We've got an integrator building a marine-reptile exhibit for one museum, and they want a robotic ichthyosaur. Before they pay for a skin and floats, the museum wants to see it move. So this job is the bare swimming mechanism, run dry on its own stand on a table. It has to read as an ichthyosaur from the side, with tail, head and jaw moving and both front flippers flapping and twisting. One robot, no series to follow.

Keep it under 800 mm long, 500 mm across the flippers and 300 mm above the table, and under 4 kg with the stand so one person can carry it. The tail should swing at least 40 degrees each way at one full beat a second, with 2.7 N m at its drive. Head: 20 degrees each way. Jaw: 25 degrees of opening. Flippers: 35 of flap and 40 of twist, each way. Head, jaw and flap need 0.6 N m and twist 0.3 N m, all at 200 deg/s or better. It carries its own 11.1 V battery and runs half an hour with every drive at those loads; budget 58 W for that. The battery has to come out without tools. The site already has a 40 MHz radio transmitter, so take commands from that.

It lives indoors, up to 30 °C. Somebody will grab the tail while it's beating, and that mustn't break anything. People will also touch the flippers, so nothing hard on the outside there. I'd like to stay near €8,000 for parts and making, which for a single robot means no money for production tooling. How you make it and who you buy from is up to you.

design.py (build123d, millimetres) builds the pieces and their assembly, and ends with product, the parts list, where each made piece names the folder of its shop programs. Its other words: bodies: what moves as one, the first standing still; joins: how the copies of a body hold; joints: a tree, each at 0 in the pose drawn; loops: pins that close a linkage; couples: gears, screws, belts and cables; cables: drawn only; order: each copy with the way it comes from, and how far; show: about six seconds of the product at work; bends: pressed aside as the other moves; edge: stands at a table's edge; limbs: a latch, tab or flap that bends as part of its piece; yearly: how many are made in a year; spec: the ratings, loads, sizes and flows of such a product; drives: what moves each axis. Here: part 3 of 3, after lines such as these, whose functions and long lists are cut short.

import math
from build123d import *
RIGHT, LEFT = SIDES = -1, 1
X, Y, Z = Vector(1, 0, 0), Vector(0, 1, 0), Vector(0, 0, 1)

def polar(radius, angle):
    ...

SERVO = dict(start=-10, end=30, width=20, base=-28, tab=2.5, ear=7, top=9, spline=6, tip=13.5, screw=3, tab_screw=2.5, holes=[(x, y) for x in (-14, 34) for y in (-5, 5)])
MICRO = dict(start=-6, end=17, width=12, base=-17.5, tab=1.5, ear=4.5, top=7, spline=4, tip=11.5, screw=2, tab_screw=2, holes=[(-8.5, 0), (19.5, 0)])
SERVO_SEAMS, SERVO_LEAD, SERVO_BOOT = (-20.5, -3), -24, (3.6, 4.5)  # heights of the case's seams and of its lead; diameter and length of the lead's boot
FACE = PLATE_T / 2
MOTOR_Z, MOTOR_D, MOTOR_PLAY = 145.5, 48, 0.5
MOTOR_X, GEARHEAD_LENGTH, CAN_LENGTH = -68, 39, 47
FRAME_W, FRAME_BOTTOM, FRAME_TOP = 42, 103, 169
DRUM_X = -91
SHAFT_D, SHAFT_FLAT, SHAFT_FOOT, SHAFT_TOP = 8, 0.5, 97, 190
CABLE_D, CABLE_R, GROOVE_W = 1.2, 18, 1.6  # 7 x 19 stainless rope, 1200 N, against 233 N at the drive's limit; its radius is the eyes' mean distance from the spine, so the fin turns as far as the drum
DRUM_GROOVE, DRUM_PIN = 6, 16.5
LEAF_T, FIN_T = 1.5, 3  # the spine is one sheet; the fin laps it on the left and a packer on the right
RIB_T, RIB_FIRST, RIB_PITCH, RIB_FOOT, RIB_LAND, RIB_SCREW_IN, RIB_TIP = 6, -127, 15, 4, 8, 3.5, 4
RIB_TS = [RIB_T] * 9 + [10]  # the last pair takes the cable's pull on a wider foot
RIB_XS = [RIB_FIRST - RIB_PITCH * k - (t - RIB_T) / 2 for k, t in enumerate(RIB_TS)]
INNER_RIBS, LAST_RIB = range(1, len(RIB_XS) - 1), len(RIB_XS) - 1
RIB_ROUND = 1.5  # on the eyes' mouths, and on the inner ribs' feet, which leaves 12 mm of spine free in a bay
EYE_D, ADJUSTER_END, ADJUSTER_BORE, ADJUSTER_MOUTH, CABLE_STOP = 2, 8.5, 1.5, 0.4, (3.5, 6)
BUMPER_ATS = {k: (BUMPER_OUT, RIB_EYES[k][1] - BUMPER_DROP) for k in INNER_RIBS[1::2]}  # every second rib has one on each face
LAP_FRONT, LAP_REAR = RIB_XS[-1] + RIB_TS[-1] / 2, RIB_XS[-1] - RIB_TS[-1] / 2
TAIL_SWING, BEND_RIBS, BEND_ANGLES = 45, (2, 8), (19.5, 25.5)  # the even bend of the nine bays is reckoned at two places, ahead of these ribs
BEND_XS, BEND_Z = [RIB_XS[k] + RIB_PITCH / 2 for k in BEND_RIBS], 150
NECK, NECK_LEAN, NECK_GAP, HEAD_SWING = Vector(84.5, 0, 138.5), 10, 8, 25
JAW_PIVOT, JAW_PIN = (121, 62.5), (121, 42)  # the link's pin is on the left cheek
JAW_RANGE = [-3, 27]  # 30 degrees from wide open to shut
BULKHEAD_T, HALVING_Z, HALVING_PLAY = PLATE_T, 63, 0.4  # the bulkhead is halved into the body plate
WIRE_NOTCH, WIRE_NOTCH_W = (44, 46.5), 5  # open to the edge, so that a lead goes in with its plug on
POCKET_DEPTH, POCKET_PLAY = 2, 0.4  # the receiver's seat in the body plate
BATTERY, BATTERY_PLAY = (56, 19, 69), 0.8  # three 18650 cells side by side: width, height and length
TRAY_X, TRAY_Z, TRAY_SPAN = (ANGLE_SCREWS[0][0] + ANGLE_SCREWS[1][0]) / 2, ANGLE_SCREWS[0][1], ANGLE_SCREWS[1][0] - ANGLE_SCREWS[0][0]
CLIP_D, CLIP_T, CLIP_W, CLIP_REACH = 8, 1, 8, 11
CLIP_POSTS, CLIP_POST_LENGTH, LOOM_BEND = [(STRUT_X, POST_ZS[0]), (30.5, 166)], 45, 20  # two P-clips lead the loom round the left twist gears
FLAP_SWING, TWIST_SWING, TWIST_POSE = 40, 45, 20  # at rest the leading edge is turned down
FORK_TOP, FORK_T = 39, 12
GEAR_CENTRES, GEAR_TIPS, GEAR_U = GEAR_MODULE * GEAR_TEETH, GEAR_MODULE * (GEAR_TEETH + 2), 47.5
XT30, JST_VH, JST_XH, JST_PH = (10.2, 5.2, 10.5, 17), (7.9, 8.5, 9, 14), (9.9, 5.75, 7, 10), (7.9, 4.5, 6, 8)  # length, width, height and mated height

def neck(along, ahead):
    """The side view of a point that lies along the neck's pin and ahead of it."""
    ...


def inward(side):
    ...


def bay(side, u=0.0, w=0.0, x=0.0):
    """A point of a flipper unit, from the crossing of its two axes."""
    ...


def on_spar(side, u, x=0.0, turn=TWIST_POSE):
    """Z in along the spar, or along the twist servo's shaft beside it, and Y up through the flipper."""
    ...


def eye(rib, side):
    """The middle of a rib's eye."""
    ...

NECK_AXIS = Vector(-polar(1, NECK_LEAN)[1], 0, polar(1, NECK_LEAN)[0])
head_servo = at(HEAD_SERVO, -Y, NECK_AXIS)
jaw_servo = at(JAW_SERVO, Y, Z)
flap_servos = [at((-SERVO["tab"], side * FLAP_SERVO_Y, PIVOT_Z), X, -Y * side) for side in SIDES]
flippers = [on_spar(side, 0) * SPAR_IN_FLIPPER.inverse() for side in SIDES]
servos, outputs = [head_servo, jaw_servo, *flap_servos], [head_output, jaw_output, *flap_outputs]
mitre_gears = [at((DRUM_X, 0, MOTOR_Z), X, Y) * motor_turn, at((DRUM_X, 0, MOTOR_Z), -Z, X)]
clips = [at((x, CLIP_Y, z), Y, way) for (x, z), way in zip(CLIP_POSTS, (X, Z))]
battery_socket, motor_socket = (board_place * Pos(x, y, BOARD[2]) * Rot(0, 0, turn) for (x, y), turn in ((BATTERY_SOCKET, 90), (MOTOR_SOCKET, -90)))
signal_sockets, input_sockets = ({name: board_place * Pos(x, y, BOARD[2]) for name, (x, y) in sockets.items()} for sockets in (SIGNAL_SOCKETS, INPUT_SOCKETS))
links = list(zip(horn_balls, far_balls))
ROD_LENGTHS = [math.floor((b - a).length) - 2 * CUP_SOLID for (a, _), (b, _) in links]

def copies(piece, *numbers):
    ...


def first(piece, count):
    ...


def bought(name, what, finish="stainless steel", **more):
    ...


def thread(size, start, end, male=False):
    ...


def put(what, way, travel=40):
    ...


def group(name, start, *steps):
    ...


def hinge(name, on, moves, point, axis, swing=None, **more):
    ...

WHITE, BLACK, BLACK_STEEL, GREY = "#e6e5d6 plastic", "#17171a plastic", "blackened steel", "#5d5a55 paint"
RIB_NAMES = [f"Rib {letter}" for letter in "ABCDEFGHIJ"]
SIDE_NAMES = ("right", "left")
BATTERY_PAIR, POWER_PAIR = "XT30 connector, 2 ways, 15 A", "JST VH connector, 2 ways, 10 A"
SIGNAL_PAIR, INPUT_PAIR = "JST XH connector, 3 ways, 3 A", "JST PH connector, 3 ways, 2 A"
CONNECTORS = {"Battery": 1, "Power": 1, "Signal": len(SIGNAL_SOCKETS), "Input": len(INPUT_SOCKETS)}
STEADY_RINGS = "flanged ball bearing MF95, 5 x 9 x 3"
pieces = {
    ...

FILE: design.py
    **bought("Neck rod", f"ROD M2x{ROD_LENGTHS[0]}"), **bought("Jaw rod", f"ROD M2x{ROD_LENGTHS[1]}"), **bought("Flap rod", f"ROD M2x{ROD_LENGTHS[2]}"), **bought("Stud", "ROD M3x20"),
    **bought("Rod nut", "ISO4032 M2", BLACK_STEEL), **bought("Ball nut", "ISO4032 M2"), **bought("Cable clip", "nylon P-clip 8 mm", BLACK, material="PA6"),
    **bought("Cable stop", "swaged stainless stop for 1.2 mm wire rope, holds 900 N", BLACK_STEEL, material="stainless steel"),
    **bought("Cable ball", "swaged stainless ball for 1.2 mm wire rope, holds 900 N", material="stainless steel"),
    **bought("Body leaf", "butt hinge 44 x 34, black nylon, stainless pin", BLACK, material="PA6", grams=5),
    **bought("Head leaf", "butt hinge 44 x 34, black nylon, stainless pin", BLACK, material="PA6", grams=3),
    **bought("Adjuster", "hollow cable adjuster M3 with a bell mouth", BLACK_STEEL, material="stainless steel", grams=1, threads=[thread(3, (0, 0, 5), (0, 0, -8), male=True)]),
    **bought("Thumb screw", "nylon thumb screw M3x10", "white plastic", material="PA6", grams=0.5, threads=[thread(3, (0, 0, 0), (0, 0, -10), male=True)]),
    **bought("Battery pad", "FOOT 10x3", "black rubber"), **bought("Rib bumper", "push-in stem bumper 7 x 8 for a 3 mm hole, urethane rubber 95 Shore A", "black rubber", material="rubber"),
    **bought("Battery", "Li-ion battery, three 18650 cells, 11.1 V 3500 mAh 10 A, with protection board, balancer and thermistor", BLACK, grams=155),
    **bought("Battery socket", BATTERY_PAIR, "#e8b818 plastic", material="PA6"), **bought("Battery plug", BATTERY_PAIR, "#e8b818 plastic", material="PA6"),
    **bought("Power socket", POWER_PAIR, "white plastic", material="PA6"), **bought("Power plug", POWER_PAIR, "white plastic", material="PA6"),
    **bought("Signal socket", SIGNAL_PAIR, "white plastic", material="PA6"), **bought("Signal plug", SIGNAL_PAIR, "white plastic", material="PA6"),
    **bought("Input socket", INPUT_PAIR, "white plastic", material="PA6"), **bought("Input plug", INPUT_PAIR, "white plastic", material="PA6"),
    **bought("Receiver", "radio receiver 40 MHz, 8 channels, 5 V, with plug-in crystal and loaded wire aerial", BLACK, material="ABS", grams=25),
    **bought("Drum inner ring", "BEARING 688"), **bought("Drum outer ring", "BEARING 688"), **bought("Spar inner ring", "BEARING 685"), **bought("Spar outer ring", "BEARING 685"),
    **bought("Pivot inner ring", "BEARING 683"), **bought("Pivot outer ring", "BEARING 683"),
    **bought("Steady inner ring", STEADY_RINGS, material="stainless steel"), **bought("Steady outer ring", STEADY_RINGS, material="stainless steel"),
    **bought("Root screw", "ISO7380 M3x14"), **bought("Root nut", "ISO10511 M3"), **bought("Angle screw", "ISO7380 M3x18"),
    **bought("Saddle screw", "ISO4762 M3x10"), **bought("Motor set screw", "ISO4026 M3x6", BLACK_STEEL), **bought("Frame screw", "ISO4762 M3x40", BLACK_STEEL),
    **bought("Standoff screw", "ISO7380 M3x12", BLACK_STEEL), **bought("Sensor screw", "ISO7045 M2x6"),
    **bought("Ear screw", "ISO4762 M2.5x25", BLACK_STEEL), **bought("Rib screw", "ISO4762 M2.5x14", BLACK_STEEL), **bought("Fin screw", "ISO4762 M2.5x20", BLACK_STEEL),
    **bought("Rib nut", "ISO10511 M2.5", BLACK_STEEL), **bought("Former screw", "ISO7380 M3x12"), **bought("Adjuster nut", "ISO4032 M3", BLACK_STEEL),
    **bought("Hinge screw", "ISO7380 M2.5x12"), **bought("Hinge nut", "ISO10511 M2.5"), **bought("Head horn screw", "ISO7380 M2.5x12"),
    **bought("Upper screw", "ISO7380 M4x12", BLACK_STEEL), **bought("Lower screw", "ISO7380 M4x18", BLACK_STEEL), **bought("Snout nut", "ISO10511 M4", BLACK_STEEL),
    **bought("Jaw screw", "ISO7380 M2.5x16"), **bought("Jaw nut", "ISO10511 M2.5"), **bought("Post screw", "ISO7045 M2x8"),
    **bought("Servo screw", "ISO7045 M2.5x8"), **bought("Horn screw", "ISO7380 M3x6", BLACK_STEEL), **bought("Link screw", "ISO7045 M2x8"),
    **bought("Pan screw", "ISO7380 M3x8"), **bought("Keeper screw", "ISO7380 M3x10"), **bought("Block screw", "ISO10642 M2.5x6"),
    **bought("Gear set screw", "ISO4026 M3x3", BLACK_STEEL), **bought("Twist servo screw", "ISO7045 M2x10"), **bought("Pinion screw", "ISO7045 M2x6", BLACK_STEEL),
    **bought("Board screw", "ISO7380 M3x12"),
}


def rib_sets(*numbers):
    held = [c for k in numbers for c in first(RIB_NAMES[k], 2) + RIB_SCREWS[2 * k:2 * k + 2] + copies("Rib nut", 2 * k + 1, 2 * k + 2)]
    return held + [bumper for bumper, rib, _ in BUMPERS if rib in held]


def ball_set(k, end):
    """The ball and screw at one end of pushrod k."""
    return [f"Link ball-{2 * k + end - 1}" if k else f"Neck ball-{end + 1}", f"Link screw-{2 * k + end + 1}"]


def cup(k, end):
    return f"Link cup-{2 * k + end - 1}" if k else f"Neck cup-{end + 1}"


LINKED = ("head", "jaw", "right flap", "left flap")  # the axes that a pushrod moves, and their bodies
LINKED_BODIES = ("head", "jaw", "right cradle", "left cradle")
RODS, HORNS = ("Neck rod-1", "Jaw rod-1", *first("Flap rod", 2)), ("Cross horn-1", *first("Servo arm", 3))
RIB_SCREWS = first("Ear screw", 2) + first("Rib screw", 2 * len(INNER_RIBS)) + first("Fin screw", 2)
BUMPERS = [(f"Rib bumper-{m}", f"{RIB_NAMES[k]}-{n}", f"{RIB_NAMES[k - way]}-{n}")  # each with its rib and the rib that presses it
           for m, (k, n, way) in enumerate(((k, n, way) for k in BUMPER_ATS for n in (1, 2) for way in (1, -1)), 1)]
BENDS = dict(zip(("tail front", "tail rear"), BEND_ANGLES))
BEND_RANGES = [[-angle, angle] for angle in BEND_ANGLES]
TAIL_END = ["Tail fin-1", "Fin packer-1", *rib_sets(*range(BEND_RIBS[1], len(RIB_XS))), *first("Adjuster", 2), *first("Adjuster nut", 2), *first("Cable stop", 2)]

bodies = {
    "frame": ["Body plate-1"],
    "tail motor": ["Tail output-1", "Mitre gear-1", "Hub pin-1"],
    "drum": ["Drum shaft-1", "Drum-1", "Mitre gear-2", "Gear spacer-1", *copies("Hub pin", 2, 3), "Cable ball-1", "Sensor rotor-1", *first("Drum inner ring", 2)],
    "tail front": ["Tail plate-1", *rib_sets(*range(*BEND_RIBS)), *TAIL_END],
    "head": ["Head plate-1", "Head leaf-1", *copies("Hinge screw", 3, 4), *copies("Hinge nut", 3, 4), "Head horn-1", *first("Head horn screw", 2), *ball_set(0, 1),
             "Upper snout-1", *first("Upper screw", 3), *first("Snout nut", 3), "Servo case-2", *copies("Servo screw", 5, 6, 7, 8)],
    "jaw": ["Right cheek-1", "Left cheek-1", "Lower snout-1", *first("Lower screw", 3), *copies("Snout nut", 4, 5, 6), "Jaw bush-1", "Jaw screw-1", "Jaw nut-1",
            "Jaw post-1", "Post screw-1", *ball_set(1, 1)],
}
# The stand and the flippers' cores are TIG welded. Retaining compound holds the inner rings on drum shaft and trunnions;
# those on a spar are only clamped, so that a flipper pulls out when its gear's set screw is undone.
# The twist gears run greased; their mesh is set by sliding the servo in the play of its two screws before these are tightened.
# Nuts have a nylon insert, or are jammed against a tapped piece; set screws and screws in tapped metal go in with threadlocker
joins = [["Stand back-1", "Stand-1", "weld"], ["Body plate-1", "Stand back-1", "rests"], ["Pan-1", "Stand-1", "rests"], ["Battery pad-1", "Battery bar-1", "glue"],
         *[[socket, "Control board-1", "solder"] for kind, count in CONNECTORS.items() for socket in first(f"{kind} socket", count)],
         *[[f"Hub pin-{n}", piece, "press"] for n, pair in enumerate((("Mitre gear-1", "Tail output-1"), ("Mitre gear-2", "Drum shaft-1"), ("Drum-1", "Drum shaft-1")), 1) for piece in pair],
         *[[bumper, rib, "press"] for bumper, rib, _ in BUMPERS],
         *[[f"Drum outer ring-{n}", "Gear frame-1", "press"] for n in (1, 2)], *[[f"Drum inner ring-{n}", "Drum shaft-1", "glue"] for n in (1, 2)]]

joints = [
    hinge("tail", "frame", "drum", (DRUM_X, 0, FRAME_TOP), Z, [-TAIL_SWING, TAIL_SWING]),
    hinge("tail motor", "frame", "tail motor", (MOTOR_X, 0, MOTOR_Z), X),
    hinge("tail front", "frame", "tail front", (BEND_XS[0], 0, BEND_Z), Z, BEND_RANGES[0], flexes="Tail plate-1"),
    hinge("head", "frame", "head", NECK, NECK_AXIS, [-HEAD_SWING, HEAD_SWING]),
    hinge("jaw", "head", "jaw", (JAW_PIVOT[0], 0, JAW_PIVOT[1]), -Y, JAW_RANGE),
]
limbs = [{"name": "tail rear", "of": "Tail plate-1", "box": [[LAP_REAR - 1, -LEAF_T, 0], [BEND_XS[1], LEAF_T, SHAFT_TOP]], "at": [BEND_XS[1], 0, BEND_Z], "axis": list(Z), "range": BEND_RANGES[1], "with": TAIL_END}]
couples = [{"follows": "tail motor", "drive": "tail", "ratio": 1, "between": ["Mitre gear-1", "Mitre gear-2"]},
           *[{"follows": bend, "drive": "tail", "ratio": angle / TAIL_SWING, "cable": True} for bend, angle in BENDS.items()]]
# The tail is rated at the battery's 11.1 V. Head and jaw are rated at mid stroke; their pushrods' leverage runs from 0.94 to 1.36
# Each servo gives its rated torque at 300 deg/s and a third of stall or less; its current limit lets it reach the peak.
drives = [{"joint": "tail", "by": ["Tail motor-1", "Tail output-1"], "rated": 2.7, "peak": 4.2, "speed": 275},
          *[{"joint": name, "by": [f"Servo case-{k + 1}", f"Servo output-{k + 1}"], "rated": 0.6, "peak": 0.9, "speed": 300} for k, name in enumerate(LINKED)]]
loops = []

for n, (side, name) in enumerate(zip(SIDES, SIDE_NAMES), 1):
    pair, (cradle, flipper, core) = (2 * n - 1, 2 * n), (f"{name.title()} {piece}-1" for piece in ("cradle", "flipper", "core"))
    bodies[f"{name} cradle"] = [cradle, *copies("Trunnion", *pair), *copies("Pivot inner ring", *pair), f"Spar outer ring-{n}", f"Spar steady-{n}", f"Steady outer ring-{n}", f"Twist servo case-{n}",
                                *copies("Twist servo screw", *pair), *ball_set(n + 1, 1)]
    bodies[f"{name} flipper"] = [flipper, f"Spar-{n}", core, f"Spar sleeve-{n}", f"Twist gear-{n}", f"Gear set screw-{n}", f"Spar inner ring-{n}", f"Steady inner ring-{n}"]
    bodies[f"{name} pinion"] = [f"Twist servo output-{n}", f"Twist pinion-{n}", f"Pinion screw-{n}"]
    joins += [[core, f"Spar-{n}", "weld"], [flipper, core, "overmould"], [flipper, f"Spar-{n}", "overmould"],
              [f"Spar outer ring-{n}", cradle, "press"], [f"Steady outer ring-{n}", f"Spar steady-{n}", "press"]]
    for m in pair:
        joins += [[f"Trunnion-{m}", cradle, "press"], [f"Pivot inner ring-{m}", f"Trunnion-{m}", "glue"], [f"Pivot outer ring-{m}", f"Pivot block-{m}", "press"]]
    joints += [hinge(f"{name} flap", "frame", f"{name} cradle", bay(side), X * side, [-FLAP_SWING, FLAP_SWING]),
               hinge(f"{name} twist", f"{name} cradle", f"{name} flipper", bay(side), inward(side) * side, [TWIST_POSE - TWIST_SWING, TWIST_POSE + TWIST_SWING]),
               hinge(f"{name} pinion", f"{name} cradle", f"{name} pinion", bay(side, FORK_TOP, x=-GEAR_CENTRES), inward(side) * side)]
    couples.append({"follows": f"{name} pinion", "drive": f"{name} twist", "ratio": -1, "between": [f"Twist pinion-{n}", f"Twist gear-{n}"]})
    drives.append({"joint": f"{name} twist", "by": [f"Twist servo case-{n}", f"Twist servo output-{n}"], "rated": 0.3, "peak": 0.38, "speed": 300})

for k, name in enumerate(LINKED):
    (near, up), (far, _) = links[k]
    bodies[f"{name} horn"] = [f"Servo output-{k + 1}", HORNS[k], f"Horn screw-{k + 1}", *ball_set(k, 0), f"Ball nut-{k + 1}"]
    bodies[f"{name} rod"] = [RODS[k], cup(k, 0), cup(k, 1), *copies("Rod nut", 2 * k + 1, 2 * k + 2)]
    joints += [hinge(f"{name} horn", "head" if name == "jaw" else "frame", f"{name} horn", outputs[k].position, up),
               {"name": f"{name} rod", "type": "ball", "on": f"{name} horn", "moves": f"{name} rod", "at": list(near), "axis": list(up)}]
    loops.append({"between": [f"{name} rod", LINKED_BODIES[k]], "type": "ball", "at": list(far), "axis": list(up)})


def pushrod(k):
    way = (links[k][1][0] - links[k][0][0]).normalized()
    return group(f"{LINKED[k]} pushrod", RODS[k],
                 *[put(what, way * sign) for end, sign in enumerate((-1, 1)) for what in (f"Rod nut-{2 * k + end + 1}", [cup(k, end), ball_set(k, end)[0]])])


def servo_steps(k, way, horn_way):
    return [put(copies("Servo case", k + 1) + copies("Servo output", k + 1), way, 50), put(copies("Servo screw", *range(4 * k + 1, 4 * k + 5)), way),
            put(HORNS[k], horn_way), put(f"Horn screw-{k + 1}", horn_way)]


def rings(kind, n):
    return [f"{kind} inner ring-{n}", f"{kind} outer ring-{n}"]


def cradle_steps(n, side, name):
    """The cradle with its bearings, pivot blocks and pushrod, screwed to the pan's wall."""
    return [*[group(f"block {m}", f"Pivot block-{m}", put(rings("Pivot", m), way)) for m, way in ((2 * n - 1, X), (2 * n, -X))], pushrod(n + 1),
            group(f"{name} gimbal", f"{name.title()} cradle-1", put(rings("Spar", n), -inward(side)),
                  put(f"Trunnion-{2 * n - 1}", -X), put(f"Trunnion-{2 * n}", X), put(f"@block {2 * n - 1}", -X), put(f"@block {2 * n}", X),
                  put(f"@{name} flap pushrod", -X), put(ball_set(n + 1, 1)[1], -X))]


def flipper_steps(n, side, name):
    return [put(f"@{name} blade", -inward(side), 80), put([f"Twist servo case-{n}", f"Twist servo output-{n}"], inward(side), 22), put(f"Spar sleeve-{n}", inward(side), 52),
            put(f"@{name} steady", inward(side), 20), put(copies("Twist servo screw", 2 * n - 1, 2 * n), inward(side), 15),
            put(f"Twist gear-{n}", inward(side), 20), put(f"Gear set screw-{n}", Plane(on_spar(side, 0)).x_dir, 10),
            put(f"Twist pinion-{n}", inward(side), 15), put(f"Pinion screw-{n}", inward(side), 15)]


UNITS = [(n, side, name) for n, (side, name) in enumerate(zip(SIDES, SIDE_NAMES), 1)]
order = [
    group("motor", ["Tail gearhead-1", "Tail motor-1", "Tail output-1"], put("Mitre gear-1", -X), put("Hub pin-1", -Plane(mitre_gears[0]).x_dir)),
    group("drive", "Gear frame-1", put(rings("Drum", 1), -Z), put("Gear spacer-1", Z, 65), put(rings("Drum", 2), Z), put("Mitre gear-2", X, 50), put("Drum shaft-1", -Z, 100), put("Hub pin-2", -X),
          put("Drum-1", Z), put("Hub pin-3", -X), put("Cable ball-1", X, 12),
          put(["Sensor case-1", "Sensor rotor-1"], -Z), put(first("Sensor screw", 2), -Z),
          put("Saddle-1", X), put("Frame screw-1", -X, 50), put("@motor", X, 60), put("Frame screw-2", -X, 50), put("Saddle-2", X, 50), put(first("Motor set screw", 4), -Y)),
    *[group(f"{name} hoop", f"Rib A-{n}", put(f"Former-{n}", -X), put(copies("Former screw", 2 * n - 1, 2 * n), X)) for n, _, name in UNITS],
    *[group(rib.lower(), rib, put(front, X, 10), put(rear, -X, 10)) for (front, rib, _), (rear, _, _) in zip(BUMPERS[::2], BUMPERS[1::2])],
    group("mouth", "Left cheek-1", put("Jaw post-1", Y), put("Post screw-1", -Y)),
    pushrod(0), pushrod(1),
    group("skull", "Head plate-1", put("Upper snout-1", Y), put(first("Upper screw", 3), -Y), put(first("Snout nut", 3), Y), put("Head horn-1", -Y), put(first("Head horn screw", 2), Y),
          put("Jaw bush-1", Y), put("@mouth", Y), put("Lower snout-1", -Y), put("Right cheek-1", -Y), put([*first("Lower screw", 3), "Jaw screw-1"], -Y),
          put([*copies("Snout nut", 4, 5, 6), "Jaw nut-1"], Y), *servo_steps(1, Y, Y), put("@jaw pushrod", Y), put(copies("Link screw", 3, 4), Y), put("Ball nut-2", -Y, 5)),
    *[step for unit in UNITS for step in cradle_steps(*unit)],
    *[group(f"{name} blade", f"Spar-{n}", put(f"{name.title()} core-1", Plane(flippers[n - 1]).z_dir), {"put": [f"{name.title()} flipper-1"], "in_place": "poured"}) for n, side, name in UNITS],
    *[group(f"{name} steady", f"Spar steady-{n}", put(rings("Steady", n), inward(side))) for n, side, name in UNITS],
    group("flap servos", "Bulkhead-1", *servo_steps(2, -X, X), *servo_steps(3, -X, X)),
    group("belly", "Pan-1", *[step for n, side, name in UNITS for step in (put(f"@{name} gimbal", Z, 60), put(copies("Block screw", *range(4 * n - 3, 4 * n + 1)), -inward(side)))],
          put("@flap servos", -X), put("Pan screw-1", -Y), put("Pan screw-2", Y), put(copies("Link screw", 5, 7), X, 8), {"put": copies("Ball nut", 3, 4), "path": [[-1.7, 0, 0], [0, 0, 20]]},
          *[step for unit in UNITS for step in flipper_steps(*unit)]),
    group("controller", "Control board-1", *[put([f"{kind} socket-{n}", f"{kind} plug-{n}"], Y) for kind, count in CONNECTORS.items() for n in range(1, count + 1)]),
    group("bar", "Battery bar-1", put("Battery pad-1", -Y)),
    group("fish", "Body plate-1", put("Tail plate-1", -X), put("Root clamp-1", -Y), put("Root clamp-2", Y), put(first("Root screw", 4), -Y), put(first("Root nut", 4), Y),
          put("@drive", -Y, 70), put(copies("Frame screw", 3, 4), -X, 45), put("Right angle-1", -Y), put("Left angle-1", Y), put(first("Saddle screw", 8), -Z),
          put("Battery tray-1", Y, 80), put(first("Battery post", 2), Y), put(first("Angle screw", 2), -Y), put("Tail fin-1", Y), put("Fin packer-1", -Y), put("@right hoop", -Y, 70), put("@left hoop", Y, 70),
          *[put(f"@{name.lower()}-{n}" if k in BUMPER_ATS else f"{name}-{n}", Y * side) for n, side, _ in UNITS for k, name in enumerate(RIB_NAMES) if k],
          put(RIB_SCREWS, -Y), put(first("Rib nut", len(RIB_SCREWS)), Y),
          *[step for n in (1, 2) for step in (group(f"adjuster {n}", f"Adjuster-{n}", put(f"Adjuster nut-{n}", X)), put(f"@adjuster {n}", -X))], put(first("Cable stop", 2), -X),
          *servo_steps(0, -Y, -Y), put(["Body leaf-1", "Head leaf-1"], Y), put(first("Hinge screw", 2), -Y), put(first("Hinge nut", 2), Y),
          put(first("Stud", 2), Y), put(["Strut-1", *first("Keeper post", 2)], -Y), put(["Strut-2", *first("Clip post", 2)], Y), put("Standoff screw-1", Y), put("Standoff screw-2", -Y),
          put("Receiver-1", -Y), put("Keeper-1", -Y), put(["Keeper screw-1", "Thumb screw-1"], -Y),
          put("@belly", -Z, 90), put("Pan screw-3", -Y), put("Pan screw-4", Y), put(copies("Pan screw", 5, 6), -Z),
          put("@skull", -Y, 60), put(copies("Hinge screw", 3, 4), -Y), put(copies("Hinge nut", 3, 4), Y), put("@head pushrod", -Y), put("Link screw-1", -Y), put("Ball nut-1", Y, 5), put("Link screw-2", Z),
          put(first("Board spacer", 4), Y), put("@controller", Y), put(first("Board screw", 4), Y), put("Cable clip-1", X, 20), put("Cable clip-2", Y),
          put(copies("Thumb screw", 4, 5), Y, 12), put("Battery-1", Y, 80), put("@bar", Y), put(copies("Thumb screw", 2, 3), Y)),
    group("stand", "Stand-1", put("Stand back-1", -X)),
    {"put": ["@stand"]},
    put("@fish", Z, 60),
]


def tail_cable(side):
    """One half of it: from the ball in the drum, round the drum and through the ribs to the stop behind the adjuster."""
    height, radius = FRAME_TOP + DRUM_GROOVE, CABLE_R + 0.1
    wrap = [[body, [DRUM_X + radius * cos, side * radius * sin, height], [-sin, side * cos, 0]]
            for body, (cos, sin) in (("drum", polar(1, 0)), ("drum", polar(1, 90 - TAIL_SWING)), ("frame", polar(1, 90)))]
    eyes = [("frame" if k < BEND_RIBS[0] else "tail front", eye(k, side)) for k in range(len(RIB_XS))]
    corners, throat = [("frame", Vector(DRUM_X, side * radius, height)), *eyes], RIB_T / 2 - RIB_ROUND
    run = [[body, list(point + (end - start).normalized() * throat * way), list((end - start).normalized())]
           for (before, start), (after, end) in zip(corners, corners[1:]) for body, point, way in ((before, start, 1), (after, end, -1))]
    stop = ["tail front", list(eye(LAST_RIB, side) - X * (RIB_TS[-1] / 2 + ADJUSTER_END + CABLE_STOP[1])), list(-X)]
    return {"d": CABLE_D, "finish": "stainless steel", "through": [*wrap, *run[1:], stop]}


def wires(legs, d, finishes, twisted=0):
    """A lead of one or more wires along legs of (body, points). They are twisted over so many legs, and then lie side by side."""
    stops = [(body, Vector(point)) for body, points in legs for point in points]
    path = Spline(*[point for _, point in stops])
    shares = [path.param_at_point(point) for _, point in stops]
    stations, twist_end = [(stops[0][0], 0)], shares[sum(len(points) for _, points in legs[:twisted])]
    for (before, _), (body, _), start, end in zip(stops, stops[1:], shares, shares[1:]):
        count = math.ceil((end - start) * path.length / (LAY / 4 if start < twist_end else 12)) if body == before else 1
        stations += [(body, start + (end - start) * k / count) for k in range(1, count + 1)]
    frames, radius = path.locations([share for _, share in stations], frame_method=FrameMethod.CORRECTED), 0.58 * d * (len(finishes) > 1)
    result = []
    for k, finish in enumerate(finishes):
        turns = [360 * (k / len(finishes) + min(share, twist_end) * path.length / LAY) for _, share in stations]
        points = [(frame * Pos(*polar(radius, turn))).position for frame, turn in zip(frames, turns)]
        ways = [(after - before).normalized() for before, after in zip([points[0], *points], [*points[1:], points[-1]])]
        result.append({"d": d, "finish": finish, "through": [[body, [round(v, 2) for v in point], [round(v, 3) for v in way]] for (body, _), point, way in zip(stations, points, ways)]})
    return result


def plugged(place, size, way):
    """The last stretch of a lead, which comes from way into the top of its plug."""
    top = (place * Pos(0, 0, size[3])).position
    return [top + Y * 8 + way * 7, top + Y * 4.5 + way, top]


def out_of_boot(servo):
    """The first stretch of a standard servo's lead."""
    return [(servo * Pos(SERVO["start"] - SERVO_BOOT[1] - out, 0, SERVO_LEAD)).position for out in (0, 1.5)]


def loom(name):
    """Up through the lower clip, ahead of the left twist gears, back through the upper clip and down to its socket. Five leads lie round the receiver's."""
    a, b = polar(2.4, 72 * LOOM.index(name)) if name in LOOM else (0, 0)
    (x0, y, z0), (x1, _, z1) = ((clip * Pos(-CLIP_REACH, 0, CLIP_D / 2 + CLIP_T)).position for clip in clips)
    rise = [(x0 + a, y + b, z) for z in (z0 - 0.7 * CLIP_W, z0, z0 + 0.7 * CLIP_W, (z0 + z1) / 2)]
    bend = [(x0 - LOOM_BEND + dx, y + b, z1 - LOOM_BEND + dz) for dx, dz in (polar(LOOM_BEND + a, angle) for angle in (0, 45))]
    place, size = (signal_sockets[name], JST_XH) if name in signal_sockets else (input_sockets[name], JST_PH)
    socket = place.position.X
    run = [(x, y + b, z1 + a) for x in (x1 + 0.7 * CLIP_W, x1, x1 - 0.7 * CLIP_W, *range(18, min(round(socket) + 14, 17), -8))]
    return rise + bend + run + [(min(socket + 2, 4), y + b + 1, z1 - 15), *plugged(place, size, Z if socket < 0 else Vector(-0.9, 0, 0.4))]


def twist_lead(side, name, root_way, bay_way):
    root = [bay(side, *point) for point in ((24, -4.4, MICRO["width"] / 2 - GEAR_CENTRES), (24, -6.2, 0), (24, -7, 8), *root_way)]
    return wires([(f"{name} cradle", root), ("frame", bay_way), ("frame", loom(f"{name} twist"))], WIRE_D, TWISTED, 2)


def flap_lead(side, name, bay_way):
    y, z = WIRE_NOTCH
    way = [(-26, 59.5, 62), (-22, 54, 52), (-10, y + 1, z + 0.3), (0, y, z), (BULKHEAD_T, y, z), (18, y, z), (44, y + 2, z + 0.5)]
    return wires([("frame", out_of_boot(flap_servos[side == LEFT]) + [(x, side * y, z) for x, y, z in way] + bay_way), ("frame", loom(f"{name} flap"))], WIRE_D, TWISTED, 1)


WIRE_D, LAY = 1.2, 18
RED_WIRE, BLACK_WIRE = "#d8381e plastic", "#141416 plastic"
TWISTED = (RED_WIRE, "#f0b81c plastic", BLACK_WIRE)
LOOM = ("left flap", "right twist", "jaw", "left twist", "right flap")
KEEL_WAYS = [[(69, 0, 49), (69, 22, 49), (67, 44, 50), (62, 55, 55)], [(67, 0, 38), (67, 20, 41), (64, 38, 46), (60.5, 49, 55)], [(72, 0, 43), (72, 22, 44.5), (69, 44, 46.5), (60, 56, 52)]]
RECEIVER_FACE = POCKET_DEPTH - FACE
AERIAL = [(59.5, 62), (60, 72), (61, 85), (66, 108), *[neck(along, -19.3) for along in (-12, 0, 15, 30)], (52, 176), (30, 184), (0, 193), (-44, 208), (-68, 244), (-84, 260), (-89, 245), (-90, 215)]

# The electrics
# Rails: 11.1 V from the battery through a 10 A fuse and the cut-off transistor, 8 A at most. The slide switch on the board turns that off, and with it all drives.
#        6 V A and 6 V B from two step-down converters, 5 A each, of which the servos take 3.7 A at most. 5 V from a linear regulator, 40 mA.
# Tail motor: 11.1 V, 2.1 A, from a bridge of four MOSFETs with a gate drive each, dead time and an off state; two 2 mm leads to a JST VH plug.
#             Driving or braking, its current passes a shunt whose amplifier gives 1 V an ampere, and the controller's comparator cuts each pulse at 3.5 A.
# Battery: 39 Wh; two 2 mm leads to an XT30 plug, which fits no other socket. With the bar's thumb screws undone it slides out to the left, to be charged off the robot.
# Head and jaw servos (1.5 A each) and right twist servo (0.7 A): rail A. Both flap servos and left twist servo: rail B. Each has a pulse output of the controller and a three-wire lead to a JST XH plug.
# Drum's potentiometer: 5 V, analogue input, three-core lead. Receiver: 5 V, pulse-train input, three-wire lead; without its signal the controller stops the tail. There are no brakes.
#             Both leads end in JST PH plugs of one pin-out, which fit no servo's socket.
# The receiver's aerial is taped up the left face of the body plate and into the dorsal fin.
# A divider on the board shows the controller the battery's voltage.
# The limits, the tail's evened stroke below about 10 V, the end of a long stall and the stop on loss of signal are the work of the controller's program, which is loaded through three test pads and is no part of this design.
cables = [
    *[tail_cable(side) for side in SIDES],
    *wires([("frame", [(-10, 72, TRAY_Z + BATTERY[1] / 2), (-9, 72, 114), (2, 70, 127), *plugged(battery_socket, XT30, -X)[1:]])], 2, (RED_WIRE, BLACK_WIRE)),
    *[cable for way, finish in ((1, RED_WIRE), (-1, BLACK_WIRE))
      for cable in wires([("frame", [(27, 14, MOTOR_Z + 7 * way), (32, 21, MOTOR_Z + 6 * way), (31, 44, MOTOR_Z + 2 * way), *[point + Z * 2 * way for point in plugged(motor_socket, JST_VH, X)]])], 2, (finish,))],
    *wires([("frame", [*out_of_boot(head_servo), (57, 26, 114), (57, 33, 120), (53, 38, 145), (42, 43, 169), (29, 49, 174), *plugged(signal_sockets["head"], JST_XH, (X + Z) * 0.7)])], WIRE_D, TWISTED),
    *wires([("head", [*out_of_boot(jaw_servo), (96, -21, 45), (92, -22, 38)]),
            ("frame", [(86, -24, 32), (79, -29, 37), (76, -33, 44), (75.5, -25, 46), (74, -12, 43), *KEEL_WAYS[2], *loom("jaw")])], WIRE_D, (RED_WIRE, "#4050c8 plastic", BLACK_WIRE)),
    *twist_lead(RIGHT, "right", [], [(70, -65, 66), (75.5, -54, 59), (76, -39, 49), (75, -23, 50), (72, -10, 51), *KEEL_WAYS[0]]),
    *twist_lead(LEFT, "left", [(20, -6, 13.5)], [(58, 68, 67), (57, 64, 57), (55, 56, 53), (56.5, 51.5, 58)]),
    *flap_lead(RIGHT, "right", [(58, -56, 51), (67, -63, 54), (71, -54, 50.5), (71, -36, 43.5), (69, -16, 37), *KEEL_WAYS[1]]),
    *flap_lead(LEFT, "left", [(56, 49, 48.5), (63, 52, 55)]),
    *wires([("frame", [(DRUM_X + 6, 6, FRAME_BOTTOM - 3.5), (-80, 15, 99), (-79, 31, 104), (-83, 44, 130), *plugged(input_sockets["sensor"], JST_PH, -X)])], 2.4, (BLACK_WIRE,)),
    *wires([("frame", [(62.5, RECEIVER_FACE, 51), (62.5, 8, 51), (61, 30, 52), (58.5, 48, 54), *loom("receiver")])], 1, TWISTED),
    *wires([("frame", [(59.5, RECEIVER_FACE, 51), (59.5, FACE, 51.5), (59.5, FACE + 1.2, 56), *[(x, FACE + 0.8, z) for x, z in AERIAL]])], 1, ("white plastic",)),
]


def swim(stroke, **more):
    return {"move": {"tail": stroke * TAIL_SWING, "head": -stroke * 15, **more}, "seconds": 0.8}


def paddle(flap, twist):
    return {f"{name} {axis}": angle for name in SIDE_NAMES for axis, angle in (("flap", flap), ("twist", twist))}


product = {
    "name": "Ichthyosaur swimming robot",
    "yearly": 1,
    "pieces": pieces, "bodies": bodies, "joins": joins, "joints": joints, "limbs": limbs, "loops": loops, "couples": couples, "drives": drives,
    "bends": [[bumper, pressing] for bumper, _, pressing in BUMPERS],
    "cables": cables,
    "order": order,
    "show": [swim(1, jaw=27, **paddle(35, 20)), swim(-1, jaw=0, **paddle(-10, -15)), swim(1, jaw=27, **paddle(38, 35)), swim(-1, jaw=5, **paddle(-10, -20)),
             swim(1, head=25, jaw=27, **paddle(38, 35)), swim(-1, head=-25, jaw=10, **paddle(10, -25)), swim(0, jaw=0, **paddle(0, 0))],
    "edge": [1, 0, 190],  # the open jaw hangs over the table's edge; a flipper has 12 degrees of downstroke over the table, and the rest with the robot off its stand
    "spec": {"grams": 3050, "size": [700, 420, None], "volts": 11.1, "watts": 58, "run_hours": 0.5,  # estimates: 2.7 kg for the robot and 0.35 kg for its stand; all drives at their rated loads
             "loads": [{"joint": drive["joint"], "newton_metres": drive["rated"]} for drive in drives]},
}
